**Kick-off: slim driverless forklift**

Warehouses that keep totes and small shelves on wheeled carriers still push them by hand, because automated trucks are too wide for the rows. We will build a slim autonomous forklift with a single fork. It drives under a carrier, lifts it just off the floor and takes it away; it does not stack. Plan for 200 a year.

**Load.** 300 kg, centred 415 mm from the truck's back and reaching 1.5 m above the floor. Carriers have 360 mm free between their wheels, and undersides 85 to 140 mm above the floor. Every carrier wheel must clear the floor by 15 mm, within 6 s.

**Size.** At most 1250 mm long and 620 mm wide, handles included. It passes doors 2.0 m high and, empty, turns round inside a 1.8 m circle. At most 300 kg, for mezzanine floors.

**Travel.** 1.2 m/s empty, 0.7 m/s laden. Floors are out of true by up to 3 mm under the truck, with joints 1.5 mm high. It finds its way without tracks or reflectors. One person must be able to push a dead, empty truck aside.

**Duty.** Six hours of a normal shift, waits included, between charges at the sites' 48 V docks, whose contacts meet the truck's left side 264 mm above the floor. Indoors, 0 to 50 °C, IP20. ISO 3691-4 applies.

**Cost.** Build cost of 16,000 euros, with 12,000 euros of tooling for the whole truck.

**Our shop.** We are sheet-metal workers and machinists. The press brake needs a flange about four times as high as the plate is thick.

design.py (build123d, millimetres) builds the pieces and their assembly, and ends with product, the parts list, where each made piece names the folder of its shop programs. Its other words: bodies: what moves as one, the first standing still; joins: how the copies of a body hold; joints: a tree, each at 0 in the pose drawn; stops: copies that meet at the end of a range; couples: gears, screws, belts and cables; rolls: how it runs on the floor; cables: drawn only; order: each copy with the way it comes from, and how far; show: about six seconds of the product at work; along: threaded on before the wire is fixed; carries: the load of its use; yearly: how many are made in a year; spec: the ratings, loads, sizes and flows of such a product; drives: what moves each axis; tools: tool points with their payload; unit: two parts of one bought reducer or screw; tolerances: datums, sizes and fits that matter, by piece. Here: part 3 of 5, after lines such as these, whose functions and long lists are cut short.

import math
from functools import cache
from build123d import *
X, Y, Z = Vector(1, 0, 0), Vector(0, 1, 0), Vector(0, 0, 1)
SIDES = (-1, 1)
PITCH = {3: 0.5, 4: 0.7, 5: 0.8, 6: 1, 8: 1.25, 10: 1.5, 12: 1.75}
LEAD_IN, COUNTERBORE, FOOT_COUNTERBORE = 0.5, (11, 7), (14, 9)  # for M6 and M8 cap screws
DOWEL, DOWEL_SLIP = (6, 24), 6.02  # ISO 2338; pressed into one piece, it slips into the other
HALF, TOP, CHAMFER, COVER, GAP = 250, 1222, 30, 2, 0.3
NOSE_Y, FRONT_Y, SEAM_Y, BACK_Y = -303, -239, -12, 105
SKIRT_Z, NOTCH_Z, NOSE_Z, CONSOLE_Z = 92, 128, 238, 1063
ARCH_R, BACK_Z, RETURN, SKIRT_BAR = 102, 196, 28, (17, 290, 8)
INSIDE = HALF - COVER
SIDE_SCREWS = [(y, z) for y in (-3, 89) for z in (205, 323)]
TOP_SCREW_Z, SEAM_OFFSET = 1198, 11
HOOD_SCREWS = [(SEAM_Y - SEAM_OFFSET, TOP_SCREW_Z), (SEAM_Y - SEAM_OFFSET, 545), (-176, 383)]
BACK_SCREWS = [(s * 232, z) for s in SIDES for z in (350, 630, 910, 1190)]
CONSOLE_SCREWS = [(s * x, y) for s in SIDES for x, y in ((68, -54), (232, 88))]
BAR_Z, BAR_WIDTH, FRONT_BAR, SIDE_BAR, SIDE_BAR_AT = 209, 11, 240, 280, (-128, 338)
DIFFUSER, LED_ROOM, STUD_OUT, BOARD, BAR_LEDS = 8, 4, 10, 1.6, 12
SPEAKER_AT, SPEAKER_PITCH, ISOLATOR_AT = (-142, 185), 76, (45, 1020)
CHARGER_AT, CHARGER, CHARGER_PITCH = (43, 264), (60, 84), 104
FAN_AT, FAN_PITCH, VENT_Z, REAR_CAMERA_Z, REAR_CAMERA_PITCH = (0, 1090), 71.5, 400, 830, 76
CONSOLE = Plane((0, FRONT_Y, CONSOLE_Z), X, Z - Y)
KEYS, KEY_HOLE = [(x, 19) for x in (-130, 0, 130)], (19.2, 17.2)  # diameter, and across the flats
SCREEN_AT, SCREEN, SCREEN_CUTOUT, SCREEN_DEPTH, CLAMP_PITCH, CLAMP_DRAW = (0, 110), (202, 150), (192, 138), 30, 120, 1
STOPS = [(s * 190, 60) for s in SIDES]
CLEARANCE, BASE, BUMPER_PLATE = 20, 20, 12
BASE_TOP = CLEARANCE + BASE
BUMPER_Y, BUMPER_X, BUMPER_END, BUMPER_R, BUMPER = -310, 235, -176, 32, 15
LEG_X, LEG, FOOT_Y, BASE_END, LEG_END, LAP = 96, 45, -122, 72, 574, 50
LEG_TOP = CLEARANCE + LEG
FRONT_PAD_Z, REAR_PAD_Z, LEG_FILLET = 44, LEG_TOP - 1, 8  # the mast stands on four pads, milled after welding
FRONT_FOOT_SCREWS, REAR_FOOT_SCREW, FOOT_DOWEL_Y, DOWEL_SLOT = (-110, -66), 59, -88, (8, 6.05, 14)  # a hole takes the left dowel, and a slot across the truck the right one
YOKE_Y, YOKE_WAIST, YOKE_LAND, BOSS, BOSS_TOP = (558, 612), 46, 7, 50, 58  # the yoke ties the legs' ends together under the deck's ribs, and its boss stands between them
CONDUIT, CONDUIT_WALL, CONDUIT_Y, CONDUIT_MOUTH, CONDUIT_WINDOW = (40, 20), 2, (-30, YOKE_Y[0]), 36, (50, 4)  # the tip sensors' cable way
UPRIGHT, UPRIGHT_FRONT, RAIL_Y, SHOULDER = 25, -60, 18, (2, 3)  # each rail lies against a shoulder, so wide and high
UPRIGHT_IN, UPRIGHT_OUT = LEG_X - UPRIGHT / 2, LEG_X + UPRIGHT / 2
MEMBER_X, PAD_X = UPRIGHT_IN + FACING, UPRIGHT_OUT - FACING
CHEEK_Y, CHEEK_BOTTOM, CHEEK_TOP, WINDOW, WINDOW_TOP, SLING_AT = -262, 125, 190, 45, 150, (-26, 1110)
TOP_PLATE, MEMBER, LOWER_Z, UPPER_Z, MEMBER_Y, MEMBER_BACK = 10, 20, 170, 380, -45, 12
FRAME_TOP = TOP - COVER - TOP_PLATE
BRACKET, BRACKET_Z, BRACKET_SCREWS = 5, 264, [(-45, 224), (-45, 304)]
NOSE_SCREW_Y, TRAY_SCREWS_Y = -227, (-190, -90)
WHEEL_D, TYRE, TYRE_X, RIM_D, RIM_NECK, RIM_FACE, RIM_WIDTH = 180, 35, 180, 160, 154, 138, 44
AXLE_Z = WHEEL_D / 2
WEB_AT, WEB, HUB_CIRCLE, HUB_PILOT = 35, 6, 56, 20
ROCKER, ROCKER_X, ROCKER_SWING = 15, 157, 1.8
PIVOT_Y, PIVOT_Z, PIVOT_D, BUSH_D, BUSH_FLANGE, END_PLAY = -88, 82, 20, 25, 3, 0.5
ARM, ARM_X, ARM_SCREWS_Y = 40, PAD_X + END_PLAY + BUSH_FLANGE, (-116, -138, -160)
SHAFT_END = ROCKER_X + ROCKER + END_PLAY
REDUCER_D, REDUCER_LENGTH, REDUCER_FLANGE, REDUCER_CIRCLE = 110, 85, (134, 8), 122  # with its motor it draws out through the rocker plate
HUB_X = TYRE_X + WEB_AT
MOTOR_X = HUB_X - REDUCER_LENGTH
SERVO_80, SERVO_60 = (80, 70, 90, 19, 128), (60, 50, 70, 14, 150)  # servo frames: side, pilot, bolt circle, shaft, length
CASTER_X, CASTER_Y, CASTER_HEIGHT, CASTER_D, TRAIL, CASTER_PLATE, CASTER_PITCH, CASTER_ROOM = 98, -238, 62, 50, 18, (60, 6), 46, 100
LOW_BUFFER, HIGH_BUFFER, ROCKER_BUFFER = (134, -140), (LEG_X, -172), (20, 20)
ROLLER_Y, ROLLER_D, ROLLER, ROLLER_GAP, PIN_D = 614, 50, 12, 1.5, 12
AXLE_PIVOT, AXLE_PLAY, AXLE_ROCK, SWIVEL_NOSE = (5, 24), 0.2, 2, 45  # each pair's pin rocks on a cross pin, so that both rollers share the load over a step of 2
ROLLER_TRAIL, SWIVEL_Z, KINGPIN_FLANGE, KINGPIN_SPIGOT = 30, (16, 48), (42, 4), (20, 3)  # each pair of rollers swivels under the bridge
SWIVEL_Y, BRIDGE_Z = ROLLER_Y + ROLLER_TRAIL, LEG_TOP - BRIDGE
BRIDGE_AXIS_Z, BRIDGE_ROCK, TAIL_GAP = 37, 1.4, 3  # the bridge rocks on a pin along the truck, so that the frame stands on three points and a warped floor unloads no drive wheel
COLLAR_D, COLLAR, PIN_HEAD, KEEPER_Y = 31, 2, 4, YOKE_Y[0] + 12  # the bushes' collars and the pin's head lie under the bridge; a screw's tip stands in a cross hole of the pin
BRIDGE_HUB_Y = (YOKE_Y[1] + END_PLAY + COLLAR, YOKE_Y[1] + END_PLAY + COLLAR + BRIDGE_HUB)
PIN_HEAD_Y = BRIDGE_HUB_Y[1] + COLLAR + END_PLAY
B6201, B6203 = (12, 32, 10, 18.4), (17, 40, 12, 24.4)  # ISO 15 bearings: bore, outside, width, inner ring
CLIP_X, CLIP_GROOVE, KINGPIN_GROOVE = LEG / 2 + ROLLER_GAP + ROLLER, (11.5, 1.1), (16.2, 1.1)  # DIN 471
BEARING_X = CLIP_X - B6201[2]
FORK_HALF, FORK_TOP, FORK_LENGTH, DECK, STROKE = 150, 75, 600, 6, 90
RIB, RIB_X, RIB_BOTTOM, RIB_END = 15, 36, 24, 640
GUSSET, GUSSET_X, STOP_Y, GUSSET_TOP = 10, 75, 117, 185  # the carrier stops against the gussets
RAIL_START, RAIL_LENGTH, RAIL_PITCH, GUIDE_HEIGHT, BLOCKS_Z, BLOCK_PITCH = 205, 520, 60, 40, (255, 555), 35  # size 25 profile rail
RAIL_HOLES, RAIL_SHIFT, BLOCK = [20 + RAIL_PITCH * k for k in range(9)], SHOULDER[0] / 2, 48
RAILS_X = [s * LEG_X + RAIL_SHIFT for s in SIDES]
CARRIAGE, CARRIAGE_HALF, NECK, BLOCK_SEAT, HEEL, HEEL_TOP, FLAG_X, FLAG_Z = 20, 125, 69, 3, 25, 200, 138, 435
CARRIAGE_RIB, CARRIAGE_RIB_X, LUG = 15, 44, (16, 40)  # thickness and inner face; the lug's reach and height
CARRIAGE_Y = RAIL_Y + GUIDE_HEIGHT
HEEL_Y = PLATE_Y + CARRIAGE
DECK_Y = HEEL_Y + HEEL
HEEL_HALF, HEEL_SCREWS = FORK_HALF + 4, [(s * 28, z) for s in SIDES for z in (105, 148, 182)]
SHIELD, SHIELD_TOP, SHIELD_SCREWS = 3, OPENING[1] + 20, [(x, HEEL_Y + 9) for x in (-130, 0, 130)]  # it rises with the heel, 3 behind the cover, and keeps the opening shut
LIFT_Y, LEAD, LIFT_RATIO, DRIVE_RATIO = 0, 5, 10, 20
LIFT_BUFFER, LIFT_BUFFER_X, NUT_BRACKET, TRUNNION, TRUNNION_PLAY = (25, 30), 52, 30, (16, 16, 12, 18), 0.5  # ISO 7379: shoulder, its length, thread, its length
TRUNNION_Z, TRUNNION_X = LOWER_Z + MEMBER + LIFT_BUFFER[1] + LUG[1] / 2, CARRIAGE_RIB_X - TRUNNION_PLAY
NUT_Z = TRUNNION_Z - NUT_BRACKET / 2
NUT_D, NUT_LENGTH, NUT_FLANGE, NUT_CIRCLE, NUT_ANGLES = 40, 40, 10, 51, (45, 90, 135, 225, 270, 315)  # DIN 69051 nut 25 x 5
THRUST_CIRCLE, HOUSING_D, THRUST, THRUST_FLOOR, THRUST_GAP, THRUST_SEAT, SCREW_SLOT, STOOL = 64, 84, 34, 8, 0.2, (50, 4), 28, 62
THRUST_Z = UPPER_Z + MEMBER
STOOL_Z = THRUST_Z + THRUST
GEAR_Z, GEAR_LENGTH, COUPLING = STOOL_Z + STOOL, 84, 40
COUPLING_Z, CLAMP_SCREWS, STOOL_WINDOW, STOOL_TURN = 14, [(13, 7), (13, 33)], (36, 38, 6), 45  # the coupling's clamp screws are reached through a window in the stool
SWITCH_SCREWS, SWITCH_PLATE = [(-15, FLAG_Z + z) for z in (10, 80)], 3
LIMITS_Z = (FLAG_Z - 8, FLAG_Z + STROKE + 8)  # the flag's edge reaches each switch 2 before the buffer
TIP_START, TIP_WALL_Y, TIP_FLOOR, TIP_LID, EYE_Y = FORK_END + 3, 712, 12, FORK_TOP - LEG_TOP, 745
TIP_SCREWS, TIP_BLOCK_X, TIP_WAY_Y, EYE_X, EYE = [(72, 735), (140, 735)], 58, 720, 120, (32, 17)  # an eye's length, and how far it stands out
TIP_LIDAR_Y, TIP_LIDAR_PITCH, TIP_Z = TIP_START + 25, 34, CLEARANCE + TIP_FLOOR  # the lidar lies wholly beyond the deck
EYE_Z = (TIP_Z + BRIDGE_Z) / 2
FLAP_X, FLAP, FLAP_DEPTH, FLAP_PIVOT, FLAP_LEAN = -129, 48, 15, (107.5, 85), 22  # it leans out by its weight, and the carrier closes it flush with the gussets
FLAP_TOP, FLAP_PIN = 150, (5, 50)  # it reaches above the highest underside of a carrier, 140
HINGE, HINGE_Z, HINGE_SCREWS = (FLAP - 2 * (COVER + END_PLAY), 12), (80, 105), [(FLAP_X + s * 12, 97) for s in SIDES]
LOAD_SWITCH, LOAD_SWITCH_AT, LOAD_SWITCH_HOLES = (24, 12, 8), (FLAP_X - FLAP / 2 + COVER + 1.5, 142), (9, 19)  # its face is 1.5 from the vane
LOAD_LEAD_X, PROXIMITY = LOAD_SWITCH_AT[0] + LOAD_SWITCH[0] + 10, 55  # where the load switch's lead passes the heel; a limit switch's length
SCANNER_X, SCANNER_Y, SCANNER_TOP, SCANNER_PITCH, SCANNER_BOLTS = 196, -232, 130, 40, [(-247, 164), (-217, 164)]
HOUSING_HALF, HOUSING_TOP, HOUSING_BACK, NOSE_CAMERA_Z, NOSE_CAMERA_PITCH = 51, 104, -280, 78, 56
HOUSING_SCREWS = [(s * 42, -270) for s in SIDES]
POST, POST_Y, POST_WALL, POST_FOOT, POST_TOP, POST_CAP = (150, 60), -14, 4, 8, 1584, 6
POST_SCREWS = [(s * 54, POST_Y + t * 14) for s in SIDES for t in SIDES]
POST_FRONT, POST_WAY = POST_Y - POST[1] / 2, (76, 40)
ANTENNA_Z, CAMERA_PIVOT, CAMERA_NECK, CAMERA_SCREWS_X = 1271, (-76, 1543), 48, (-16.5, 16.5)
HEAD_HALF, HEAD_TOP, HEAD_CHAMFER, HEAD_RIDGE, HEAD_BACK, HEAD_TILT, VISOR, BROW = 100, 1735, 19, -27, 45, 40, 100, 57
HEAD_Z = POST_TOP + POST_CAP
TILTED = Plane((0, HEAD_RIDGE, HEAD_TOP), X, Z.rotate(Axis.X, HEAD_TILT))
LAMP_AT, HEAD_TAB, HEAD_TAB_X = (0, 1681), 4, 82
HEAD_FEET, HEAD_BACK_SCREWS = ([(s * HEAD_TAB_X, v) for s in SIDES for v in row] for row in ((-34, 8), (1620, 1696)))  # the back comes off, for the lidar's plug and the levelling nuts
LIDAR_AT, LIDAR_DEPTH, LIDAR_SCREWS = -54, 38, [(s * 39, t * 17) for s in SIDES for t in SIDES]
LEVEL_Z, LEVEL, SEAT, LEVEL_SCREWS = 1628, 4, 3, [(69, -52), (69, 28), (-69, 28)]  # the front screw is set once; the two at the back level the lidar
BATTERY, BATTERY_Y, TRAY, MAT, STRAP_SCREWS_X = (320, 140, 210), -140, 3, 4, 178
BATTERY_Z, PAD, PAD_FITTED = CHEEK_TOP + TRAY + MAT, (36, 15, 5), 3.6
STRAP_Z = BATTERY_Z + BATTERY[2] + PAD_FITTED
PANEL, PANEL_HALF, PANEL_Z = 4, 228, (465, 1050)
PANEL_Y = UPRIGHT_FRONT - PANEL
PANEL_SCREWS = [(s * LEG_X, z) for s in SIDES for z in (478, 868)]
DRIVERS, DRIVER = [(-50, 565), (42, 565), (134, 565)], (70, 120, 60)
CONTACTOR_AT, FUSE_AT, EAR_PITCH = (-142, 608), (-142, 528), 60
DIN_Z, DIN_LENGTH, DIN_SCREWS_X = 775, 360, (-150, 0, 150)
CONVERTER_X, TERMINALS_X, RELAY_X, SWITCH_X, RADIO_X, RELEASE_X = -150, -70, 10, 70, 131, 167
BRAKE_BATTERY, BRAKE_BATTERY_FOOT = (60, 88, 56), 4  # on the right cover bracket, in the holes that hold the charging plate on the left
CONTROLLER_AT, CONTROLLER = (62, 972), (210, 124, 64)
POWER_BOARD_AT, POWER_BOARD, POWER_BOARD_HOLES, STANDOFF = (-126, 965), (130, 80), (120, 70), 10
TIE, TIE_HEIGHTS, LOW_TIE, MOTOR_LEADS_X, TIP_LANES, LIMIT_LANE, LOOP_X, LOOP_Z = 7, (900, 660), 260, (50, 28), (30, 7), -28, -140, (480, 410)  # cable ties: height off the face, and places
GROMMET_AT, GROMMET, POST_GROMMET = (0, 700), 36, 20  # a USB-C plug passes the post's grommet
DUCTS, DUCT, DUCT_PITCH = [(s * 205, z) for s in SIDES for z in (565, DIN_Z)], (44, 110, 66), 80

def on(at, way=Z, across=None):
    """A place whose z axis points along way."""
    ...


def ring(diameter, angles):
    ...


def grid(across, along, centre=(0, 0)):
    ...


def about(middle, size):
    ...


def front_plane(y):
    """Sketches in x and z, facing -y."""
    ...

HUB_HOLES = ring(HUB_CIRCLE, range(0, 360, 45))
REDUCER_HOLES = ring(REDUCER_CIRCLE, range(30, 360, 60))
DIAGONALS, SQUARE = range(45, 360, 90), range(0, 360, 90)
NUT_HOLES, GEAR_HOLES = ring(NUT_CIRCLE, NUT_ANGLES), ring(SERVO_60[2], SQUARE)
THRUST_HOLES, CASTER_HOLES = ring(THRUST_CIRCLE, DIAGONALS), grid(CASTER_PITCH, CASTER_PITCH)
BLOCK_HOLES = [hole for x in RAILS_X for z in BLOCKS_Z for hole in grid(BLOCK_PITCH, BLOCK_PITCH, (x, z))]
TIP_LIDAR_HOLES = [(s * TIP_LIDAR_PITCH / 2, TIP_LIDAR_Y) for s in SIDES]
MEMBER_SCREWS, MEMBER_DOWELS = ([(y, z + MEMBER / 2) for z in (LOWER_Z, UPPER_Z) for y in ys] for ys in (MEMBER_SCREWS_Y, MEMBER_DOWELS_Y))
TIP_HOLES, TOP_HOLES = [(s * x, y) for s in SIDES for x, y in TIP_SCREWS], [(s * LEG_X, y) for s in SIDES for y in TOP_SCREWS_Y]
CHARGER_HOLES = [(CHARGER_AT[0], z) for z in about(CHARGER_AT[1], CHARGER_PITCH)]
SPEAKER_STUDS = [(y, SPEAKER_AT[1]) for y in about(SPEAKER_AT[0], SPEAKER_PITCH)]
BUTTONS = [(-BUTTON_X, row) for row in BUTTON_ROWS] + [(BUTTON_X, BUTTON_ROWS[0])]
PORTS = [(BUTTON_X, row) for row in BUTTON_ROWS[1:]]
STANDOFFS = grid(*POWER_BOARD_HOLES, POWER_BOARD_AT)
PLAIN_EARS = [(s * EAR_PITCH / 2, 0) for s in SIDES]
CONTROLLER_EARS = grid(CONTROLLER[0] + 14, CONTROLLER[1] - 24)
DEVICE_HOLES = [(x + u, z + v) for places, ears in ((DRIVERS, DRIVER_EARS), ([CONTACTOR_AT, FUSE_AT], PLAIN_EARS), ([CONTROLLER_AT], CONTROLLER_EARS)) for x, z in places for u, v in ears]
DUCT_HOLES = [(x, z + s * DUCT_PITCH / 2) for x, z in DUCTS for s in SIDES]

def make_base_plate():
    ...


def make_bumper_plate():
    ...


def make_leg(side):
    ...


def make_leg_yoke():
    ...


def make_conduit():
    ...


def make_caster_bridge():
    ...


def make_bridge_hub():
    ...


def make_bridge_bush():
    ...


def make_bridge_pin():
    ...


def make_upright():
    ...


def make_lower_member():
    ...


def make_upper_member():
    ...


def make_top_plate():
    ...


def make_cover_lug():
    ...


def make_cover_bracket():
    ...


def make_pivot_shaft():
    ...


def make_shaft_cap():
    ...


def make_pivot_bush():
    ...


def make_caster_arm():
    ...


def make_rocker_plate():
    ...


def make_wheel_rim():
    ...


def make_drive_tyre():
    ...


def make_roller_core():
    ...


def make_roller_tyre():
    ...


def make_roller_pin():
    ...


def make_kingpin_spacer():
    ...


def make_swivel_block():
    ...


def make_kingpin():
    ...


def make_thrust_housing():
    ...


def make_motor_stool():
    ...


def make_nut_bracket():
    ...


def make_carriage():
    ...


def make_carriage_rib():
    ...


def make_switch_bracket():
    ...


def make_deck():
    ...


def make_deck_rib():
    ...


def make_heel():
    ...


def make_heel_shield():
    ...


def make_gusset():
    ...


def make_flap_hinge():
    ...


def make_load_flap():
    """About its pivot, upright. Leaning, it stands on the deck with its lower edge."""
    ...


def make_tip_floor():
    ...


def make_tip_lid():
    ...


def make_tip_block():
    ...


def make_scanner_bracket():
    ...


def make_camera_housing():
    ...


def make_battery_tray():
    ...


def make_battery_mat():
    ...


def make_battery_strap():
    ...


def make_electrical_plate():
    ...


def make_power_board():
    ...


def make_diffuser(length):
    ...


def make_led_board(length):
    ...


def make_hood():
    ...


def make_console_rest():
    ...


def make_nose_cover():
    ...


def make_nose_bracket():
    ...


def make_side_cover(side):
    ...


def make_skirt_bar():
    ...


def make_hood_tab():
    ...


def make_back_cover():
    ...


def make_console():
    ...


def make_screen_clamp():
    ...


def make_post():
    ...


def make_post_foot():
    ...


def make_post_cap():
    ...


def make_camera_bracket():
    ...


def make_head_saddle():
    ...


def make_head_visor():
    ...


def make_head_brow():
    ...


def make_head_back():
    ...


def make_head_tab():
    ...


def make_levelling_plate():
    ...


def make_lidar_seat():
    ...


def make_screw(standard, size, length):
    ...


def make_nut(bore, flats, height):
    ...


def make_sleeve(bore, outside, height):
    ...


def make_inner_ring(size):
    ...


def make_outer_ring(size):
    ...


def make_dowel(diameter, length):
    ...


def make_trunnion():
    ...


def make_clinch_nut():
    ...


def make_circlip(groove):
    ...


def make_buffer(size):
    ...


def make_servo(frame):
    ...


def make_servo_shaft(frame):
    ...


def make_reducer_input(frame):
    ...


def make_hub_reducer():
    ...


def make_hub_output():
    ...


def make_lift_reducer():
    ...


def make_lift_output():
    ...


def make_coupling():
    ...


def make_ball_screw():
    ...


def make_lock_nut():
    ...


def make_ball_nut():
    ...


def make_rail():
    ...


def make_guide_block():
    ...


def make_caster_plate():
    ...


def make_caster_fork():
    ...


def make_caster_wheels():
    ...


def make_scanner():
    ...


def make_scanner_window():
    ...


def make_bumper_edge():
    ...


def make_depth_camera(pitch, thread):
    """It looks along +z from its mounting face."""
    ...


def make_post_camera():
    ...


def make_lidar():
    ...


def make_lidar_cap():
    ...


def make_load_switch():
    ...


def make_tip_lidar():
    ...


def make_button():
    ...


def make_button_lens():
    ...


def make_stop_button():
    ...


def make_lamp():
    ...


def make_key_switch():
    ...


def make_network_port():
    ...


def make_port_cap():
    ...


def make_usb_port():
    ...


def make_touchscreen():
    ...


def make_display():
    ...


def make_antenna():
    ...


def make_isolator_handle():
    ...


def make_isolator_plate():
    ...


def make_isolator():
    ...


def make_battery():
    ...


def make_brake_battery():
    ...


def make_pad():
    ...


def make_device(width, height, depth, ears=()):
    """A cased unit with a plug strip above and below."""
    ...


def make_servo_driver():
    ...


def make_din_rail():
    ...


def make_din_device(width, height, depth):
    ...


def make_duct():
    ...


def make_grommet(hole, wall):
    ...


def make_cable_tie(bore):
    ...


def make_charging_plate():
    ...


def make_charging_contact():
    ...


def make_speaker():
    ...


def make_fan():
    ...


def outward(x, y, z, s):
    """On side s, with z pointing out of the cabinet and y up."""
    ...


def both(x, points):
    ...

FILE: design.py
def on_console(points, z=0):
    return [CONSOLE.location * Pos(*p, z) for p in points]


def on_panel(points, z=0):
    return [front_plane(PANEL_Y).location * Pos(*p, z) for p in points]


def on_lift(z, points=((0, 0),), way=Z):
    return [on((u, LIFT_Y + v, z), way) for u, v in points]


def on_axle(x, points=((0, 0),), flip=0):
    return [place * Pos(*p) * Rot(flip, 0, 0) for place in both(x, [(0, AXLE_Z)]) for p in points]


def on_rollers(x):
    return [on((s * LEG_X + t * x, ROLLER_Y, ROLLER_D / 2), X * t) for s in SIDES for t in SIDES]


def at_studs(bars, length, z):
    return [bar * Pos(s * (length / 2 + STUD_OUT), 0, z) for bar in bars for s in SIDES]


HERE, FLIP = [Pos(0, 0, 0)], Rot(180, 0, 0)
MOTOR_Z, KINGPIN_BEARINGS = GEAR_Z + GEAR_LENGTH, [Pos(s * LEG_X, SWIVEL_Y, z) for s in SIDES for z in (SWIVEL_Z[0], SWIVEL_Z[1] - B6203[2])]
CASTERS = [Pos(s * CASTER_X, CASTER_Y, 0) for s in SIDES]
SWIVELS = [Pos(s * LEG_X, SWIVEL_Y, 0) for s in SIDES]
SCANNERS = [Pos(s * SCANNER_X, SCANNER_Y, SCANNER_TOP) * Rot(0, 0, s * 45) for s in SIDES]
FRONT_BARS = [on((0, NOSE_Y + COVER, BAR_Z), Y)]
SIDE_BARS = [on((s * INSIDE, *SIDE_BAR_AT), X * -s, Y + Z) for s in SIDES]
CHARGER_PLACE = outward(INSIDE - BRACKET, *CHARGER_AT, -1)
LOAD_SWITCH_PLACE = on((LOAD_SWITCH_AT[0], DECK_Y, LOAD_SWITCH_AT[1]), Y)
LIDAR = TILTED.location * Pos(0, LIDAR_AT)
THRUST_BEARINGS = [place for k in (0, 1) for place in on_lift(THRUST_Z + THRUST_FLOOR + k * B6203[2])]
NUT_6, RING_NUT = 5.2, 6
TIE_Z, LOOP_Y, FLAP_PLACE = UPPER_Z + MEMBER / 2, (CARRIAGE_Y + HEEL_Y) / 2, Pos(FLAP_X, *FLAP_PIVOT)
TIES = {  # the piece that it sticks to, place, way out of that face, way of the cable
    "Large cable tie": [*(("Upper cross member-1", (s * MOTOR_LEADS_X[0], MEMBER_Y, TIE_Z), -Y, Z) for s in SIDES), *(("Upright-2", (UPRIGHT_OUT, LIMIT_LANE, z), X, Z) for z in TIE_HEIGHTS)],
    "Small cable tie": [*(("Upper cross member-1", (s * MOTOR_LEADS_X[1], MEMBER_Y, TIE_Z), -Y, Z) for s in SIDES),
                        *(("Upright-2", (UPRIGHT_IN, MEMBER_Y - TIE, z), -X, Z) for z in (*TIE_HEIGHTS, LOW_TIE)),
                        *((f"{name} cross member-1", (s * TIP_LANES[1], MEMBER_Y, z + MEMBER / 2), -Y, Z) for name, z in (("Lower", LOWER_Z), ("Upper", UPPER_Z)) for s in SIDES),
                        *(("Electrical plate-1", (s * TIP_LANES[0], UPRIGHT_FRONT, z), Y, Z) for s in SIDES for z in TIE_HEIGHTS),
                        *(("Electrical plate-1", (LOOP_X, UPRIGHT_FRONT, z), Y, Z) for z in (*TIE_HEIGHTS, LOOP_Z[0])),
                        ("Bumper plate-1", (215, BUMPER_END, BASE_TOP + BUMPER_PLATE / 2), Y, X),
                        ("Carriage-1", (-CARRIAGE_HALF, LOOP_Y, LOOP_Z[1]), -X, Y), ("Carriage-1", (-CARRIAGE_HALF, LOOP_Y, LOW_TIE), -X, Z)],
}
PLACES = {
    "Base plate": HERE, "Bumper plate": HERE,
    "Left leg": [Pos(-LEG_X, 0, 0)], "Right leg": [Pos(LEG_X, 0, 0)], "Upright": [Pos(s * LEG_X, 0, 0) for s in SIDES],
    "Leg yoke": HERE, "Conduit": [Pos(0, 0, CLEARANCE + CONDUIT[1] / 2)],
    "Caster bridge": HERE, "Bridge hub": HERE, "Bridge bush": [on((0, y, BRIDGE_AXIS_Z), way) for y, way in zip(BRIDGE_HUB_Y, (Y, -Y))],
    "Bridge pin": [on((0, PIN_HEAD_Y, BRIDGE_AXIS_Z), Y, Z)], "Keeper screw": [Pos(0, KEEPER_Y, BOSS_TOP)],
    "Lower cross member": [Pos(0, 0, LOWER_Z)], "Upper cross member": [Pos(0, 0, UPPER_Z)], "Top plate": [Pos(0, 0, FRAME_TOP)], "Top plate screw": [Pos(*p, FRAME_TOP + TOP_PLATE) for p in TOP_HOLES],
    "Member dowel": both(MEMBER_X - DOWEL[1] / 2, MEMBER_DOWELS), "Member screw": both(PAD_X, MEMBER_SCREWS), "Foot dowel": [Pos(s * LEG_X, FOOT_DOWEL_Y, FRONT_PAD_Z - DOWEL[1] / 2) for s in SIDES],
    **{name: [on((s * LEG_X, y, CLEARANCE + FOOT_COUNTERBORE[1]), -Z) for s in SIDES for y in ys] for name, ys in (("Front foot screw", FRONT_FOOT_SCREWS), ("Rear foot screw", [REAR_FOOT_SCREW]))},
    "Cover lug": [Pos(s * (INSIDE - TOP_PLATE / 2), SEAM_Y, FRAME_TOP) for s in SIDES],
    "Cover bracket": [Pos(0, 0, BRACKET_Z) * Rot(0, turn, 0) for turn in (180, 0)], "Cover bracket screw": both(UPRIGHT_OUT + BRACKET, BRACKET_SCREWS),
    "Roller pin": [on((s * LEG_X, ROLLER_Y, ROLLER_D / 2), X * s, Z) for s in SIDES], "Axle pivot": [on((s * LEG_X, SWIVEL_Y - SWIVEL_NOSE + LEAD_IN, ROLLER_D / 2), Y) for s in SIDES],
    "Circlip": [place for inner, outer in zip(on_rollers(BEARING_X), on_rollers(CLIP_X)) for place in (inner * FLIP, outer)],
    "Roller core": on_rollers(CLIP_X - ROLLER), "Roller tyre": on_rollers(CLIP_X - ROLLER),
    "Roller bearing inner": on_rollers(BEARING_X), "Roller bearing outer": on_rollers(BEARING_X),
    "Swivel block": SWIVELS, "Kingpin": SWIVELS, "Kingpin screw": [place * Pos(0, 0, LEG_TOP) for place in SWIVELS], "Kingpin circlip": [place * Pos(0, 0, SWIVEL_Z[0]) * FLIP for place in SWIVELS],
    "Swivel bearing inner": KINGPIN_BEARINGS, "Swivel bearing outer": KINGPIN_BEARINGS, "Kingpin spacer": [place * Pos(0, 0, B6203[2]) for place in KINGPIN_BEARINGS[::2]],
    "Rocker buffer": [on((s * x, y, z), way) for (x, y), z, way in ((LOW_BUFFER, BASE_TOP, Z), (HIGH_BUFFER, CHEEK_BOTTOM, -Z)) for s in SIDES],
    "Pivot shaft": [on((0, PIVOT_Y, PIVOT_Z), X)], "Shaft set screw": [on((s * LEG_X, PIVOT_Y - PIVOT_D / 2 + 0.025 - 20, PIVOT_Z), -Y) for s in SIDES],
    "Shaft cap": both(SHAFT_END, [(PIVOT_Y, PIVOT_Z)]), "Shaft cap screw": both(SHAFT_END + 6, [(PIVOT_Y, PIVOT_Z)]),
    "Caster arm": [Pos(0, 0, PIVOT_Z) * Rot(0, turn, 0) for turn in (180, 0)], "Pivot bush": both(ARM_X, [(PIVOT_Y, PIVOT_Z)]),
    "Rocker plate": [Pos(x, 0, 0) for x in (-ROCKER_X - ROCKER, ROCKER_X)], "Rocker screw": both(ROCKER_X + ROCKER, [(y, PIVOT_Z) for y in ARM_SCREWS_Y]),
    "Hub reducer": on_axle(MOTOR_X), "Hub reducer input": on_axle(MOTOR_X), "Hub reducer output": on_axle(HUB_X), "Hub reducer screw": on_axle(ROCKER_X + ROCKER + REDUCER_FLANGE[1], REDUCER_HOLES),
    "Drive motor": on_axle(MOTOR_X), "Drive motor shaft": on_axle(MOTOR_X), "Drive motor screw": on_axle(MOTOR_X - 10, ring(SERVO_80[2], DIAGONALS), 180),
    "Wheel rim": on_axle(TYRE_X), "Drive tyre": on_axle(TYRE_X), "Wheel screw": on_axle(HUB_X + WEB, HUB_HOLES),
    "Caster plate": CASTERS, "Caster fork": CASTERS, "Caster wheels": [on((s * CASTER_X, CASTER_Y - TRAIL, CASTER_D / 2), X) for s in SIDES],
    "Caster screw": [place * Pos(*p, PIVOT_Z + ARM / 2) for place in CASTERS for p in CASTER_HOLES],
    "Rail": [Pos(x, RAIL_Y, RAIL_START) for x in RAILS_X], "Rail screw": [on((x, RAIL_Y + 13, RAIL_START + z), Y) for x in RAILS_X for z in RAIL_HOLES],
    "Guide block": [Pos(x, RAIL_Y, z) for z in BLOCKS_Z for x in RAILS_X], "Block screw": [on((x, HEEL_Y - COUNTERBORE[1], z), Y) for x, z in BLOCK_HOLES],
    "Lift buffer": [place for z, way in ((LOWER_Z + MEMBER, Z), (UPPER_Z, -Z)) for place in on_lift(z, [(s * LIFT_BUFFER_X, 0) for s in SIDES], way)],
    "Ball screw": on_lift(0), "Ball nut": on_lift(NUT_Z), "Nut bracket": on_lift(NUT_Z), "Ball nut screw": on_lift(NUT_Z - NUT_FLANGE, NUT_HOLES, -Z),
    "Thrust housing": on_lift(THRUST_Z), "Thrust housing screw": on_lift(STOOL_Z - COUNTERBORE[1], THRUST_HOLES),
    "Thrust bearing inner": THRUST_BEARINGS, "Thrust bearing outer": THRUST_BEARINGS, "Lock nut": on_lift(THRUST_Z + THRUST_FLOOR + 2 * B6203[2]),
    "Motor stool": [place * Rot(0, 0, STOOL_TURN) for place in on_lift(STOOL_Z)], "Coupling": on_lift(STOOL_Z + COUPLING_Z),
    "Lift reducer": on_lift(GEAR_Z), "Lift reducer output": on_lift(GEAR_Z), "Lift reducer input": on_lift(MOTOR_Z, way=-Z), "Lift reducer screw": on_lift(GEAR_Z + 8, GEAR_HOLES),
    "Lift motor": on_lift(MOTOR_Z, way=-Z), "Lift motor shaft": on_lift(MOTOR_Z, way=-Z), "Lift motor screw": on_lift(MOTOR_Z + 10, ring(SERVO_60[2], DIAGONALS)),
    "Carriage": HERE, "Carriage rib": [Pos(s * (CARRIAGE_RIB_X + CARRIAGE_RIB / 2), 0, 0) for s in SIDES], "Trunnion screw": both(TRUNNION_X, [(LIFT_Y, TRUNNION_Z)]),
    "Switch bracket": HERE, "Switch bracket screw": [outward(UPRIGHT_OUT + SWITCH_PLATE, *p, 1) for p in SWITCH_SCREWS],
    "Limit switch": [on((FLAG_X, CARRIAGE_Y - 2, z), -Y) for z in LIMITS_Z],
    "Limit switch nut": [on((FLAG_X, y, z), way) for y, way in ((RAIL_Y, Y), (RAIL_Y - SWITCH_PLATE, -Y)) for z in LIMITS_Z],
    "Heel": HERE, "Fork deck": HERE, "Deck rib": [Pos(s * RIB_X, 0, 0) for s in SIDES], "Gusset": [Pos(s * GUSSET_X, 0, 0) for s in SIDES],
    "Heel screw": [on((x, DECK_Y, z), Y) for x, z in HEEL_SCREWS], "Heel shield": HERE, "Shield screw": [Pos(*p, HEEL_TOP + SHIELD) for p in SHIELD_SCREWS],
    "Flap hinge": HERE, "Flap hinge screw": [on((x, DECK_Y + HINGE[1], z), Y) for x, z in HINGE_SCREWS],
    "Load flap": [FLAP_PLACE * Rot(-FLAP_LEAN, 0, 0)], "Flap pin": [on((FLAP_X - FLAP_PIN[1] / 2, *FLAP_PIVOT), X)],
    "Load switch": [LOAD_SWITCH_PLACE], "Load switch screw": [LOAD_SWITCH_PLACE * Pos(u, 0, LOAD_SWITCH[2]) for u in LOAD_SWITCH_HOLES],
    "Tip block": [Pos(0, 0, EYE_Z) * Rot(0, turn, 0) for turn in (180, 0)],
    "Photoelectric sensor": [on((s * EYE_X, EYE_Y + EYE[1], EYE_Z), -Y) for s in SIDES], "Sensor nut": [on((s * EYE_X, EYE_Y, EYE_Z), Y) for s in SIDES],
    "Tip floor": HERE, "Tip lid": HERE,
    "Tip lid screw": [Pos(*p, FORK_TOP) for p in TIP_HOLES],
    "Tip lidar": [Pos(0, TIP_LIDAR_Y, TIP_Z)], "Tip lidar screw": [on((*p, CLEARANCE), -Z) for p in TIP_LIDAR_HOLES],
    "Safety scanner": SCANNERS, "Scanner window": SCANNERS, "Scanner bracket": [Pos(0, SCANNER_Y, 0) * Rot(0, 0, turn) for turn in (180, 0)],
    "Scanner screw": [Pos(*p, SCANNER_TOP + BRACKET) for s in SIDES for p in grid(SCANNER_PITCH, SCANNER_PITCH, (s * SCANNER_X, SCANNER_Y))],
    "Scanner bracket screw": both(UPRIGHT_OUT + BRACKET, SCANNER_BOLTS), "Bumper edge": HERE,
    "Camera housing": HERE, "Camera housing screw": [Pos(*p, BASE_TOP + BUMPER_PLATE + 4) for p in HOUSING_SCREWS],
    "Nose camera": [on((0, HOUSING_BACK, NOSE_CAMERA_Z), -Y)], "Nose camera screw": [on((x, HOUSING_BACK + 3, NOSE_CAMERA_Z), Y) for x in about(0, NOSE_CAMERA_PITCH)],
    "Charging plate": [CHARGER_PLACE], "Charging contact": [CHARGER_PLACE * Pos(0, s * 20) for s in SIDES],
    "Charging plate screw": [on((BRACKET + 6 - INSIDE, *p), X) for p in CHARGER_HOLES],
    "Brake battery": [on((INSIDE - BRACKET, *CHARGER_AT), -X)], "Brake battery screw": [on((INSIDE - BRACKET - BRAKE_BATTERY_FOOT, *p), -X) for p in CHARGER_HOLES],
    "Battery tray": HERE, "Tray screw": [Pos(s * LEG_X, y, CHEEK_TOP + TRAY) for s in SIDES for y in TRAY_SCREWS_Y], "Battery mat": [Pos(0, 0, CHEEK_TOP + TRAY)],
    "Battery": [Pos(0, BATTERY_Y, BATTERY_Z)], "Battery strap": HERE, "Strap screw": [Pos(s * STRAP_SCREWS_X, BATTERY_Y, CHEEK_TOP + TRAY + COVER) for s in SIDES],
    "Strap pad": [on((s * (BATTERY[0] / 2 - 20), BATTERY_Y, STRAP_Z - PAD_FITTED), -Z, Y) for s in SIDES] + [place * FLIP for place in both(BATTERY[0] / 2, [(BATTERY_Y, BATTERY_Z + 20)])],
    "Tray pad": [on((s * LEG_X, BATTERY_Y + t * (BATTERY[1] / 2 + PAD_FITTED), BATTERY_Z + 9), Y * t) for s in SIDES for t in SIDES],
    "Tray clinch nut": [on((s * STRAP_SCREWS_X, BATTERY_Y, CHEEK_TOP), -Z) for s in SIDES],
    "Electrical plate": HERE, "Electrical plate screw": on_panel(PANEL_SCREWS), "Standoff": on_panel(STANDOFFS, -PANEL),
    "Power board": on_panel([POWER_BOARD_AT], STANDOFF - PANEL), "Board screw": on_panel(STANDOFFS, STANDOFF - PANEL + BOARD),
    "Servo driver": on_panel(DRIVERS), "Contactor": on_panel([CONTACTOR_AT]), "Main fuse": on_panel([FUSE_AT]), "Controller": on_panel([CONTROLLER_AT]),
    "Grommet": on_panel([GROMMET_AT]), "Cable duct": on_panel(DUCTS), "Device screw": on_panel(DEVICE_HOLES + DUCT_HOLES, 3),
    "DIN rail": on_panel([(0, DIN_Z)]), "DIN rail screw": on_panel([(x, DIN_Z) for x in DIN_SCREWS_X], 1),
    "Converter": on_panel([(CONVERTER_X, DIN_Z)]), "Terminal block": on_panel([(TERMINALS_X, DIN_Z)]), "Safety relay": on_panel([(RELAY_X, DIN_Z)]),
    "Ethernet switch": on_panel([(SWITCH_X, DIN_Z)]), "WiFi client": on_panel([(RADIO_X, DIN_Z)]), "Release relay": on_panel([(RELEASE_X, DIN_Z)]),
    "Large cable tie": [on(*tie[1:]) for tie in TIES["Large cable tie"]], "Small cable tie": [on(*tie[1:]) for tie in TIES["Small cable tie"]],
    "Nose cover": HERE, "Nose bracket": HERE, "Nose screw": [Pos(s * LEG_X, NOSE_SCREW_Y, CHEEK_TOP + BRACKET) for s in SIDES],
    "Front diffuser": FRONT_BARS, "Front LED board": [bar * Pos(0, 0, DIFFUSER + BOARD) * FLIP for bar in FRONT_BARS],
    "Front bar stud": at_studs(FRONT_BARS, FRONT_BAR, -COVER), "Front bar nut": at_studs(FRONT_BARS, FRONT_BAR, DIFFUSER + BOARD),
    "Side diffuser": SIDE_BARS, "Side LED board": [bar * Pos(0, 0, DIFFUSER + BOARD) * FLIP for bar in SIDE_BARS],
    "Side bar stud": at_studs(SIDE_BARS, SIDE_BAR, -COVER), "Side bar nut": at_studs(SIDE_BARS, SIDE_BAR, DIFFUSER + BOARD),
    "Left side cover": HERE, "Right side cover": HERE, "Side cover screw": both(HALF, SIDE_SCREWS + [(SEAM_Y + SEAM_OFFSET, TOP_SCREW_Z)]),
    "Hood tab": [on((s * INSIDE, *p), X * -s, way) for s in SIDES for p, way in zip(HOOD_SCREWS[1:], (Y, Y - Z))],
    "Skirt bar": [Pos(s * (HALF - RETURN + SKIRT_BAR[0] / 2), BACK_Y - 2 * COVER, BASE_TOP + SKIRT_BAR[1] / 2) for s in SIDES],
    "Cover clinch nut": [on((x, BACK_Y - 2 * COVER, z), -Y) for x, z in BACK_SCREWS],
    "Speaker": [on((INSIDE, *SPEAKER_AT), -X)], "Speaker stud": [on((HALF, *p), -X) for p in SPEAKER_STUDS], "Speaker nut": [on((INSIDE - 3, *p), -X) for p in SPEAKER_STUDS],
    "Isolator": [outward(HALF, *ISOLATOR_AT, -1)], "Isolator plate": [outward(HALF, *ISOLATOR_AT, -1)], "Isolator handle": [outward(HALF, *ISOLATOR_AT, -1)],
    "Console": HERE, "Console screw": [Pos(*p, TOP) for p in CONSOLE_SCREWS],
    "Push button": on_console(BUTTONS), **{f"{colour} lens": on_console([p]) for colour, p in zip(("Blue", "Amber", "Green", "White"), BUTTONS)},
    "Network port": on_console(PORTS[:1]), "Port cap": on_console(PORTS[:1]), "USB port": on_console(PORTS[1:]), "Key switch": on_console(KEYS), "Key switch nut": on_console(KEYS, -COVER - 4),
    "Emergency stop button": [Pos(*p, TOP) for p in STOPS],
    "Ring nut": [place * Pos(0, 0, -COVER) * FLIP for place in on_console(BUTTONS + PORTS) + [Pos(*p, TOP) for p in STOPS]],
    "Touchscreen": on_console([SCREEN_AT]), "Display": on_console([SCREEN_AT]), "Screen clamp": on_console([SCREEN_AT]),
    "Screen clamp screw": [place * FLIP for place in on_console([(x, SCREEN_AT[1]) for x in about(0, CLAMP_PITCH)], -SCREEN_DEPTH - CLAMP_DRAW - COVER)],
    "Post": HERE, "Post foot": [Pos(0, 0, TOP)], "Post cap": [Pos(0, 0, POST_TOP)], "Post screw": [on((*p, FRAME_TOP), -Z) for p in POST_SCREWS],
    "Antenna": both(POST[0] / 2, [(POST_Y, ANTENNA_Z)]), "Antenna nut": both(POST[0] / 2 - POST_WALL - 3, [(POST_Y, ANTENNA_Z)]),
    "Camera bracket": HERE, "Camera bracket screw": [on((x, POST_FRONT - COVER, CAMERA_PIVOT[1]), -Y) for x in CAMERA_SCREWS_X],
    "Post grommet": [on((0, POST_FRONT - COVER, CAMERA_PIVOT[1]), -Y)], "Post camera": [on((0, *CAMERA_PIVOT), -Y - Z)], "Camera pivot screw": both(CAMERA_NECK / 2 + COVER, [CAMERA_PIVOT]),
    "Levelling screw": [on((*p, POST_TOP), -Z) for p in LEVEL_SCREWS], "Levelling plate": HERE, "Lidar seat": HERE,
    "Levelling nut": [Pos(*p, z) for z in (LEVEL_Z - 2 * NUT_6, LEVEL_Z - NUT_6, LEVEL_Z + LEVEL) for p in LEVEL_SCREWS],
    "Head saddle": HERE, "Head visor": HERE, "Head brow": HERE, "Head back": HERE,
    "Head tab": [on((x, y, HEAD_Z), Z, X * x) for x, y in HEAD_FEET] + [on((x, HEAD_BACK - COVER, z), -Y, X * x) for x, z in HEAD_BACK_SCREWS],
    "Head tab screw": [on((*p, POST_TOP), -Z) for p in HEAD_FEET], "Head back screw": [on((x, HEAD_BACK, z), Y) for x, z in HEAD_BACK_SCREWS],
    "Signal lamp": both(HEAD_HALF, [LAMP_AT]), "Lamp nut": [place * FLIP for place in both(HEAD_HALF - COVER, [LAMP_AT])],
    "Navigation lidar": [LIDAR], "Lidar window": [LIDAR], "Lidar screw": [LIDAR * Pos(*p, 2) for p in LIDAR_SCREWS],
    "Back cover": HERE, "Back cover screw": [on((x, BACK_Y, z), Y) for x, z in BACK_SCREWS],
    "Fan": [on((FAN_AT[0], BACK_Y - COVER, FAN_AT[1]), -Y)], "Fan screw": [on((x, BACK_Y, z), Y) for x, z in grid(FAN_PITCH, FAN_PITCH, FAN_AT)],
    "Rear camera": [on((0, BACK_Y - COVER, REAR_CAMERA_Z), Y)], "Rear camera screw": [on((x, BACK_Y, REAR_CAMERA_Z), Y) for x in about(0, REAR_CAMERA_PITCH)],
    "Hood": HERE, "Hood screw": both(HALF, HOOD_SCREWS),
    "Console rest": [Pos(s * 180, FRONT_Y + COVER, CONSOLE_Z + COVER + GAP - COVER * math.sqrt(0.5)) for s in SIDES],
}
CAP, BUTTON, SUNK = "ISO4762", "ISO7380", "ISO10642"

SCREW_SIZES = {
    (CAP, 3, 45): ["Lidar screw"],
    (CAP, 5, 12): ["Scanner screw"],
    (CAP, 5, 20): ["Drive motor screw", "Lift motor screw"],
    (CAP, 5, 80): ["Lift reducer screw"],
    (CAP, 6, 12): ["Keeper screw"],
    (CAP, 6, 16): ["Block screw"],
    (CAP, 6, 20): ["Hub reducer screw"],
    (CAP, 6, 25): ["Rail screw", "Ball nut screw"],
    (CAP, 6, 45): ["Thrust housing screw", "Caster screw"],
    (CAP, 8, 20): ["Cover bracket screw", "Scanner bracket screw", "Switch bracket screw", "Post screw"],
    (CAP, 8, 35): ["Front foot screw", "Member screw"],
    (CAP, 8, 55): ["Rear foot screw"],
    (CAP, 10, 35): ["Rocker screw"],
    (BUTTON, 3, 6): ["Board screw"],
    (BUTTON, 3, 12): ["Load switch screw"],
    (BUTTON, 4, 6): ["DIN rail screw", "Camera bracket screw"],
    (BUTTON, 4, 8): ["Device screw", "Brake battery screw"],
    (BUTTON, 4, 10): ["Camera housing screw", "Charging plate screw", "Screen clamp screw", "Camera pivot screw", "Fan screw", "Rear camera screw", "Head tab screw", "Head back screw"],
    (BUTTON, 5, 8): ["Side cover screw", "Back cover screw", "Hood screw", "Console screw", "Strap screw"],
    (BUTTON, 6, 12): ["Tray screw", "Nose screw", "Electrical plate screw", "Shield screw"],
    (BUTTON, 6, 16): ["Wheel screw"],
    (SUNK, 5, 16): ["Tip lidar screw"],
    (SUNK, 5, 20): ["Flap hinge screw"],
    (SUNK, 6, 20): ["Shaft cap screw"],
    (SUNK, 6, 55): ["Tip lid screw"],
    (SUNK, 8, 25): ["Top plate screw"],
    (SUNK, 10, 25): ["Kingpin screw"],
    (SUNK, 12, 45): ["Heel screw"],
    ("ISO4017", 6, 60): ["Levelling screw"],
    ("ISO4026", 8, 20): ["Shaft set screw"],
    ("TAPPING", 2.9, 9.5): ["Nose camera screw"],
}
SCREWS = {name: size for size, names in SCREW_SIZES.items() for name in names}


def placed(name, piece):
    return [place * piece for place in PLACES[name]]


def screws(name):
    return placed(name, make_screw(*SCREWS[name]))


if __name__ == "__main__":
    assembly = Compound(children=[
        *placed("Base plate", make_base_plate()),  # Base plate
        *placed("Bumper plate", make_bumper_plate()),  # Bumper plate
        *placed("Left leg", make_leg(-1)),  # Left leg
        *placed("Right leg", make_leg(1)),  # Right leg
        *placed("Leg yoke", make_leg_yoke()),  # Leg yoke
        *placed("Conduit", make_conduit()),  # Conduit
        *placed("Caster bridge", make_caster_bridge()),  # Caster bridge
        *placed("Bridge hub", make_bridge_hub()),  # Bridge hub
        *placed("Bridge bush", make_bridge_bush()),  # Bridge bush
        *placed("Bridge pin", make_bridge_pin()),  # Bridge pin
        *screws("Keeper screw"),  # Keeper screw
        *placed("Foot dowel", make_dowel(*DOWEL)),  # Foot dowel
        *screws("Front foot screw"),  # Front foot screw
        *screws("Rear foot screw"),  # Rear foot screw
        *placed("Upright", make_upright()),  # Upright
        *placed("Lower cross member", make_lower_member()),  # Lower cross member
        *placed("Upper cross member", make_upper_member()),  # Upper cross member
        *placed("Member dowel", make_dowel(*DOWEL)),  # Member dowel
        *screws("Member screw"),  # Member screw
        *placed("Top plate", make_top_plate()),  # Top plate
        *screws("Top plate screw"),  # Top plate screw
        *placed("Cover lug", make_cover_lug()),  # Cover lug
        *placed("Cover bracket", make_cover_bracket()),  # Cover bracket
        *screws("Cover bracket screw"),  # Cover bracket screw
        *placed("Roller pin", make_roller_pin()),  # Roller pin
        *placed("Axle pivot", make_dowel(*AXLE_PIVOT)),  # Axle pivot
        *placed("Circlip", make_circlip(CLIP_GROOVE)),  # Circlip
        *placed("Roller core", make_roller_core()),  # Roller core
        *placed("Roller tyre", make_roller_tyre()),  # Roller tyre
        *placed("Roller bearing inner", make_inner_ring(B6201)),  # Roller bearing inner
        *placed("Roller bearing outer", make_outer_ring(B6201)),  # Roller bearing outer
        *placed("Swivel block", make_swivel_block()),  # Swivel block
        *placed("Kingpin", make_kingpin()),  # Kingpin
        *placed("Kingpin spacer", make_kingpin_spacer()),  # Kingpin spacer
        *screws("Kingpin screw"),  # Kingpin screw
        *placed("Kingpin circlip", make_circlip(KINGPIN_GROOVE)),  # Kingpin circlip
        *placed("Swivel bearing inner", make_inner_ring(B6203)),  # Swivel bearing inner
        *placed("Swivel bearing outer", make_outer_ring(B6203)),  # Swivel bearing outer
        *placed("Rocker buffer", make_buffer(ROCKER_BUFFER)),  # Rocker buffer
        *placed("Pivot shaft", make_pivot_shaft()),  # Pivot shaft
        *screws("Shaft set screw"),  # Shaft set screw
        *placed("Shaft cap", make_shaft_cap()),  # Shaft cap
        *screws("Shaft cap screw"),  # Shaft cap screw
        *placed("Caster arm", make_caster_arm()),  # Caster arm
        *placed("Pivot bush", make_pivot_bush()),  # Pivot bush
        *placed("Rocker plate", make_rocker_plate()),  # Rocker plate
        *screws("Rocker screw"),  # Rocker screw
        *placed("Hub reducer", make_hub_reducer()),  # Hub reducer
        *placed("Hub reducer input", make_reducer_input(SERVO_80)),  # Hub reducer input
        *placed("Hub reducer output", make_hub_output()),  # Hub reducer output
        *screws("Hub reducer screw"),  # Hub reducer screw
        *placed("Drive motor", make_servo(SERVO_80)),  # Drive motor
        *placed("Drive motor shaft", make_servo_shaft(SERVO_80)),  # Drive motor shaft
        *screws("Drive motor screw"),  # Drive motor screw
        *placed("Wheel rim", make_wheel_rim()),  # Wheel rim
        *placed("Drive tyre", make_drive_tyre()),  # Drive tyre
        *screws("Wheel screw"),  # Wheel screw
        *placed("Caster plate", make_caster_plate()),  # Caster plate
        *placed("Caster fork", make_caster_fork()),  # Caster fork
        *placed("Caster wheels", make_caster_wheels()),  # Caster wheels
        *screws("Caster screw"),  # Caster screw
        *placed("Rail", make_rail()),  # Rail
        *screws("Rail screw"),  # Rail screw
        *placed("Guide block", make_guide_block()),  # Guide block
        *screws("Block screw"),  # Block screw
        *placed("Lift buffer", make_buffer(LIFT_BUFFER)),  # Lift buffer
        *placed("Ball screw", make_ball_screw()),  # Ball screw
        *placed("Ball nut", make_ball_nut()),  # Ball nut
        *placed("Nut bracket", make_nut_bracket()),  # Nut bracket
        *screws("Ball nut screw"),  # Ball nut screw
        *placed("Thrust housing", make_thrust_housing()),  # Thrust housing
        *screws("Thrust housing screw"),  # Thrust housing screw
        *placed("Thrust bearing inner", make_inner_ring(B6203)),  # Thrust bearing inner
        *placed("Thrust bearing outer", make_outer_ring(B6203)),  # Thrust bearing outer
        *placed("Lock nut", make_lock_nut()),  # Lock nut
        *placed("Motor stool", make_motor_stool()),  # Motor stool
        *placed("Coupling", make_coupling()),  # Coupling
        *placed("Lift reducer", make_lift_reducer()),  # Lift reducer
        *placed("Lift reducer output", make_lift_output()),  # Lift reducer output
        *placed("Lift reducer input", make_reducer_input(SERVO_60)),  # Lift reducer input
        *screws("Lift reducer screw"),  # Lift reducer screw
        *placed("Lift motor", make_servo(SERVO_60)),  # Lift motor
        *placed("Lift motor shaft", make_servo_shaft(SERVO_60)),  # Lift motor shaft
        *screws("Lift motor screw"),  # Lift motor screw
        *placed("Carriage", make_carriage()),  # Carriage
        *placed("Carriage rib", make_carriage_rib()),  # Carriage rib
        *placed("Trunnion screw", make_trunnion()),  # Trunnion screw
        *placed("Switch bracket", make_switch_bracket()),  # Switch bracket
        *screws("Switch bracket screw"),  # Switch bracket screw
        *placed("Limit switch", make_sleeve(0, 12, PROXIMITY)),  # Limit switch
        *placed("Limit switch nut", make_nut(12, 17, 4)),  # Limit switch nut
        *placed("Heel", make_heel()),  # Heel
        *placed("Fork deck", make_deck()),  # Fork deck
        *placed("Deck rib", make_deck_rib()),  # Deck rib
        *placed("Gusset", make_gusset()),  # Gusset
        *screws("Heel screw"),  # Heel screw
        *placed("Heel shield", make_heel_shield()),  # Heel shield
        *screws("Shield screw"),  # Shield screw
        *placed("Flap hinge", make_flap_hinge()),  # Flap hinge
        *screws("Flap hinge screw"),  # Flap hinge screw
        *placed("Load flap", make_load_flap()),  # Load flap
        *placed("Flap pin", make_dowel(*FLAP_PIN)),  # Flap pin
        *placed("Load switch", make_load_switch()),  # Load switch
        *screws("Load switch screw"),  # Load switch screw
        *placed("Tip block", make_tip_block()),  # Tip block
        *placed("Photoelectric sensor", make_sleeve(0, 8, EYE[0])),  # Photoelectric sensor
        *placed("Sensor nut", make_nut(8, 13, 4)),  # Sensor nut
        *placed("Tip floor", make_tip_floor()),  # Tip floor
        *placed("Tip lid", make_tip_lid()),  # Tip lid
        *screws("Tip lid screw"),  # Tip lid screw
        *placed("Tip lidar", make_tip_lidar()),  # Tip lidar
        *screws("Tip lidar screw"),  # Tip lidar screw
        *placed("Safety scanner", make_scanner()),  # Safety scanner
        *placed("Scanner window", make_scanner_window()),  # Scanner window
        *placed("Scanner bracket", make_scanner_bracket()),  # Scanner bracket
        *screws("Scanner screw"),  # Scanner screw
        *screws("Scanner bracket screw"),  # Scanner bracket screw
        *placed("Bumper edge", make_bumper_edge()),  # Bumper edge
        *placed("Camera housing", make_camera_housing()),  # Camera housing
        *screws("Camera housing screw"),  # Camera housing screw
        *placed("Nose camera", make_depth_camera(NOSE_CAMERA_PITCH, 0)),  # Nose camera
        *screws("Nose camera screw"),  # Nose camera screw
        *placed("Charging plate", make_charging_plate()),  # Charging plate
        *placed("Charging contact", make_charging_contact()),  # Charging contact
        *screws("Charging plate screw"),  # Charging plate screw
        *placed("Brake battery", make_brake_battery()),  # Brake battery
        *screws("Brake battery screw"),  # Brake battery screw
        *placed("Battery tray", make_battery_tray()),  # Battery tray
        *screws("Tray screw"),  # Tray screw
        *placed("Battery mat", make_battery_mat()),  # Battery mat
        *placed("Battery", make_battery()),  # Battery
        *placed("Battery strap", make_battery_strap()),  # Battery strap
        *screws("Strap screw"),  # Strap screw
        *placed("Strap pad", make_pad()),  # Strap pad
        *placed("Tray pad", make_pad()),  # Tray pad
        *placed("Tray clinch nut", make_clinch_nut()),  # Tray clinch nut
        *placed("Electrical plate", make_electrical_plate()),  # Electrical plate
        *screws("Electrical plate screw"),  # Electrical plate screw
        *placed("Standoff", make_sleeve(3, 4.2, STANDOFF)),  # Standoff
        *placed("Power board", make_power_board()),  # Power board
        *screws("Board screw"),  # Board screw
        *placed("Servo driver", make_servo_driver()),  # Servo driver
        *placed("Contactor", make_device(46, 52, 60, PLAIN_EARS)),  # Contactor
        *placed("Main fuse", make_device(40, 44, 40, PLAIN_EARS)),  # Main fuse
        *placed("Controller", make_device(*CONTROLLER, CONTROLLER_EARS)),  # Controller
        *placed("Grommet", make_grommet(GROMMET, PANEL)),  # Grommet
        *placed("Cable duct", make_duct()),  # Cable duct
        *screws("Device screw"),  # Device screw
        *placed("DIN rail", make_din_rail()),  # DIN rail
        *screws("DIN rail screw"),  # DIN rail screw
        *placed("Converter", make_din_device(40, 110, 100)),  # Converter
        *placed("Terminal block", make_din_device(84, 70, 60)),  # Terminal block
        *placed("Safety relay", make_din_device(44, 100, 100)),  # Safety relay
        *placed("Ethernet switch", make_din_device(52, 110, 85)),  # Ethernet switch
        *placed("WiFi client", make_din_device(44, 110, 85)),  # WiFi client
        *placed("Release relay", make_din_device(22, 100, 100)),  # Release relay
        *placed("Large cable tie", make_cable_tie(9.2)),  # Large cable tie
        *placed("Small cable tie", make_cable_tie(6.6)),  # Small cable tie
        *placed("Nose cover", make_nose_cover()),  # Nose cover
        *placed("Nose bracket", make_nose_bracket()),  # Nose bracket
        *screws("Nose screw"),  # Nose screw
        *placed("Front diffuser", make_diffuser(FRONT_BAR)),  # Front diffuser
        *placed("Front LED board", make_led_board(FRONT_BAR)),  # Front LED board
        *placed("Front bar stud", make_sleeve(0, 3, 16)),  # Front bar stud
        *placed("Front bar nut", make_nut(3, 5.5, 4)),  # Front bar nut
        *placed("Side diffuser", make_diffuser(SIDE_BAR)),  # Side diffuser
        *placed("Side LED board", make_led_board(SIDE_BAR)),  # Side LED board
        *placed("Side bar stud", make_sleeve(0, 3, 16)),  # Side bar stud
        *placed("Side bar nut", make_nut(3, 5.5, 4)),  # Side bar nut
        *placed("Left side cover", make_side_cover(-1)),  # Left side cover
        *placed("Right side cover", make_side_cover(1)),  # Right side cover
        *screws("Side cover screw"),  # Side cover screw
        *placed("Hood tab", make_hood_tab()),  # Hood tab
        *placed("Skirt bar", make_skirt_bar()),  # Skirt bar
        *placed("Cover clinch nut", make_clinch_nut()),  # Cover clinch nut
        *placed("Speaker", make_speaker()),  # Speaker
        *placed("Speaker stud", make_sleeve(0, 3, 10)),  # Speaker stud
        *placed("Speaker nut", make_nut(3, 5.5, 4)),  # Speaker nut
        *placed("Isolator", make_isolator()),  # Isolator
        *placed("Isolator plate", make_isolator_plate()),  # Isolator plate
        *placed("Isolator handle", make_isolator_handle()),  # Isolator handle
        *placed("Console", make_console()),  # Console
        *screws("Console screw"),  # Console screw
        *placed("Push button", make_button()),  # Push button
        *placed("Blue lens", make_button_lens()),  # Blue lens
        *placed("Amber lens", make_button_lens()),  # Amber lens
        *placed("Green lens", make_button_lens()),  # Green lens
        *placed("White lens", make_button_lens()),  # White lens
        *placed("Network port", make_network_port()),  # Network port
        *placed("Port cap", make_port_cap()),  # Port cap
        *placed("USB port", make_usb_port()),  # USB port
        *placed("Key switch", make_key_switch()),  # Key switch
        *placed("Key switch nut", make_nut(19, 22, 4)),  # Key switch nut
        *placed("Emergency stop button", make_stop_button()),  # Emergency stop button
        *placed("Ring nut", make_sleeve(22, 29, RING_NUT)),  # Ring nut
        *placed("Touchscreen", make_touchscreen()),  # Touchscreen
        *placed("Display", make_display()),  # Display
        *placed("Screen clamp", make_screen_clamp()),  # Screen clamp
        *screws("Screen clamp screw"),  # Screen clamp screw
        *placed("Post", make_post()),  # Post
        *placed("Post foot", make_post_foot()),  # Post foot
        *placed("Post cap", make_post_cap()),  # Post cap
        *screws("Post screw"),  # Post screw
        *placed("Antenna", make_antenna()),  # Antenna
        *placed("Antenna nut", make_nut(6, 10, 3)),  # Antenna nut
        *placed("Camera bracket", make_camera_bracket()),  # Camera bracket
        *screws("Camera bracket screw"),  # Camera bracket screw
        *placed("Post grommet", make_grommet(POST_GROMMET, POST_WALL + COVER)),  # Post grommet
        *placed("Post camera", make_post_camera()),  # Post camera
        *screws("Camera pivot screw"),  # Camera pivot screw
        *screws("Levelling screw"),  # Levelling screw
        *placed("Levelling plate", make_levelling_plate()),  # Levelling plate
        *placed("Lidar seat", make_lidar_seat()),  # Lidar seat
        *placed("Levelling nut", make_nut(6, 10, NUT_6)),  # Levelling nut
        *placed("Head saddle", make_head_saddle()),  # Head saddle
        *placed("Head visor", make_head_visor()),  # Head visor
        *placed("Head brow", make_head_brow()),  # Head brow
        *placed("Head back", make_head_back()),  # Head back
        *placed("Head tab", make_head_tab()),  # Head tab
        *screws("Head tab screw"),  # Head tab screw
        *screws("Head back screw"),  # Head back screw
        *placed("Signal lamp", make_lamp()),  # Signal lamp
        *placed("Lamp nut", make_sleeve(22, 29, RING_NUT)),  # Lamp nut
        *placed("Navigation lidar", make_lidar()),  # Navigation lidar
        *placed("Lidar window", make_lidar_cap()),  # Lidar window
        *screws("Lidar screw"),  # Lidar screw
        *placed("Back cover", make_back_cover()),  # Back cover
        *screws("Back cover screw"),  # Back cover screw
        *placed("Fan", make_fan()),  # Fan
        *screws("Fan screw"),  # Fan screw
        *placed("Rear camera", make_depth_camera(REAR_CAMERA_PITCH, 4)),  # Rear camera
        *screws("Rear camera screw"),  # Rear camera screw
        *placed("Hood", make_hood()),  # Hood
        *screws("Hood screw"),  # Hood screw
        *placed("Console rest", make_console_rest()),  # Console rest
    ])


def copies(*names, side=0):
    """The names of all copies of these pieces, or of those on one side."""
    return [f"{name}-{k + 1}" for name in names for k in range(len(PLACES[name])) if (2 * k + 1 - len(PLACES[name])) * side >= 0]


def pairs(first, second, how):
    """Joins of each copy of first to its share of second."""
    a, b = copies(first), copies(second)
    return [[copy, b[k * len(b) // len(a)], how] for k, copy in enumerate(a)]


def put(names, way, travel):
    return {"put": names, "from": [round(v, 4) for v in Vector(way).normalized()], "travel": travel}


def along_axes(names, travel, sense=1):
    """Steps that bring copies in along their own axes."""
    ways = {}
    for copy in names:
        name, number = copy.rsplit("-", 1)
        ways.setdefault(tuple(round(sense * v, 4) + 0 for v in PLACES[name][int(number) - 1].z_axis.direction), []).append(copy)
    return [put(alike, way, travel) for way, alike in ways.items()]


def fit(name, travel=None, side=0, sense=1):
    return along_axes(copies(name, side=side), travel or SCREWS[name][2] + 5, sense)


def ties_on(*hosts):
    return [copy for name, ties in TIES.items() for copy, tie in zip(copies(name), ties) if tie[0] in copies(*hosts)]


def lower(name):
    """Screws that come in from the front, between the uprights, and go down."""
    return {"put": copies(name), "path": [[0, 0, 170], [0, -120, 0]]}


def group(name, first, steps, way=None, travel=None, path=None):
    """Built aside, then put in as one."""
    return [{"group": name, "steps": [{"put": first}, *steps]}, {"put": ["@" + name], "path": path} if path else put(["@" + name], way, travel)]


def made(name, material, finish):
    return {name: {"folder": name.lower().replace(" ", "_"), "material": material, "finish": finish}}


def bought(name, what, finish=None, grams=None, threads=None, **more):
    return {name: {"bought": what, **{key: value for key, value in (("finish", finish), ("grams", grams), ("threads", threads)) if value}, **more}}


def threads(points, way, size, depth, pitch=None, male=False):
    return [{"male": male, "d": size, "pitch": pitch or PITCH[size], "from": list(Vector(p)), "to": list(Vector(p) + way * depth)} for p in points]


ORIGIN = [(0, 0, 0)]
NAMED = {-1: "left", 1: "right"}
S355, S235, DC01, ALU = "structural steel S355", "mild steel S235", "steel DC01", "aluminium 6061-T6"
BLACK, DARK, LIGHT, ZINC, PLASTIC = "#1e1f21 paint", "#3d3f42 paint", "#bcc2c8 paint", "zinc steel", "#1a1a1b plastic"
DRIVE_MOTOR = "brushless servo motor 48 V 750 W 2.39 N m 3000 rpm, frame 80, with 2 N m brake and two-channel encoder"
LIFT_MOTOR = "brushless servo motor 48 V 400 W 1.27 N m 3000 rpm, frame 60, with 1.5 N m brake and absolute encoder"
HUB_REDUCER = "two-stage planetary wheel hub reducer 20:1, size 110, sealed, with clamp collar and taper roller output bearings"
LIFT_REDUCER, BALL_SCREW = "planetary reducer 10:1, size 60, with clamp collar", "ball screw 25 x 5 with flanged nut and wipers"
CASTER, SCANNER = "twin-wheel swivel caster 50, 150 kg, with antistatic treads under 1 Mohm and top plate 60 x 60, tapped M6", "safety laser scanner 24 V 4 W"
PUSH_BUTTON, SCREEN_UNIT = "illuminated push button 22 mm 24 V", "touchscreen 7 inch 24 V 6 W"
CHARGING, LIDAR_UNIT, THRUST_BEARING = "charging contact plate 60 V 30 A", "3D navigation lidar 24 V 10 W", "angular contact ball bearing 7203 B"
LOCKED = [name for name, (standard, size, length) in SCREWS.items() if size >= 5] + ["DIN rail screw", "Camera bracket screw", "Camera pivot screw", "Head tab screw", "Screen clamp screw", "Lidar screw",
                                                                                    "Head back screw", "Load switch screw", "Brake battery screw"]
BARREL = threads([(0, 0, -1)], -Z, 22, 12, 1.5, True)
PIECES = [
    *(made(name, S355, BLACK) for name in ("Base plate", "Bumper plate", "Left leg", "Right leg", "Caster bridge", "Upright", "Lower cross member", "Upper cross member", "Top plate", "Cover lug", "Heel", "Deck rib", "Gusset",
                                           "Rocker plate", "Carriage", "Carriage rib", "Leg yoke", "Bridge hub")),
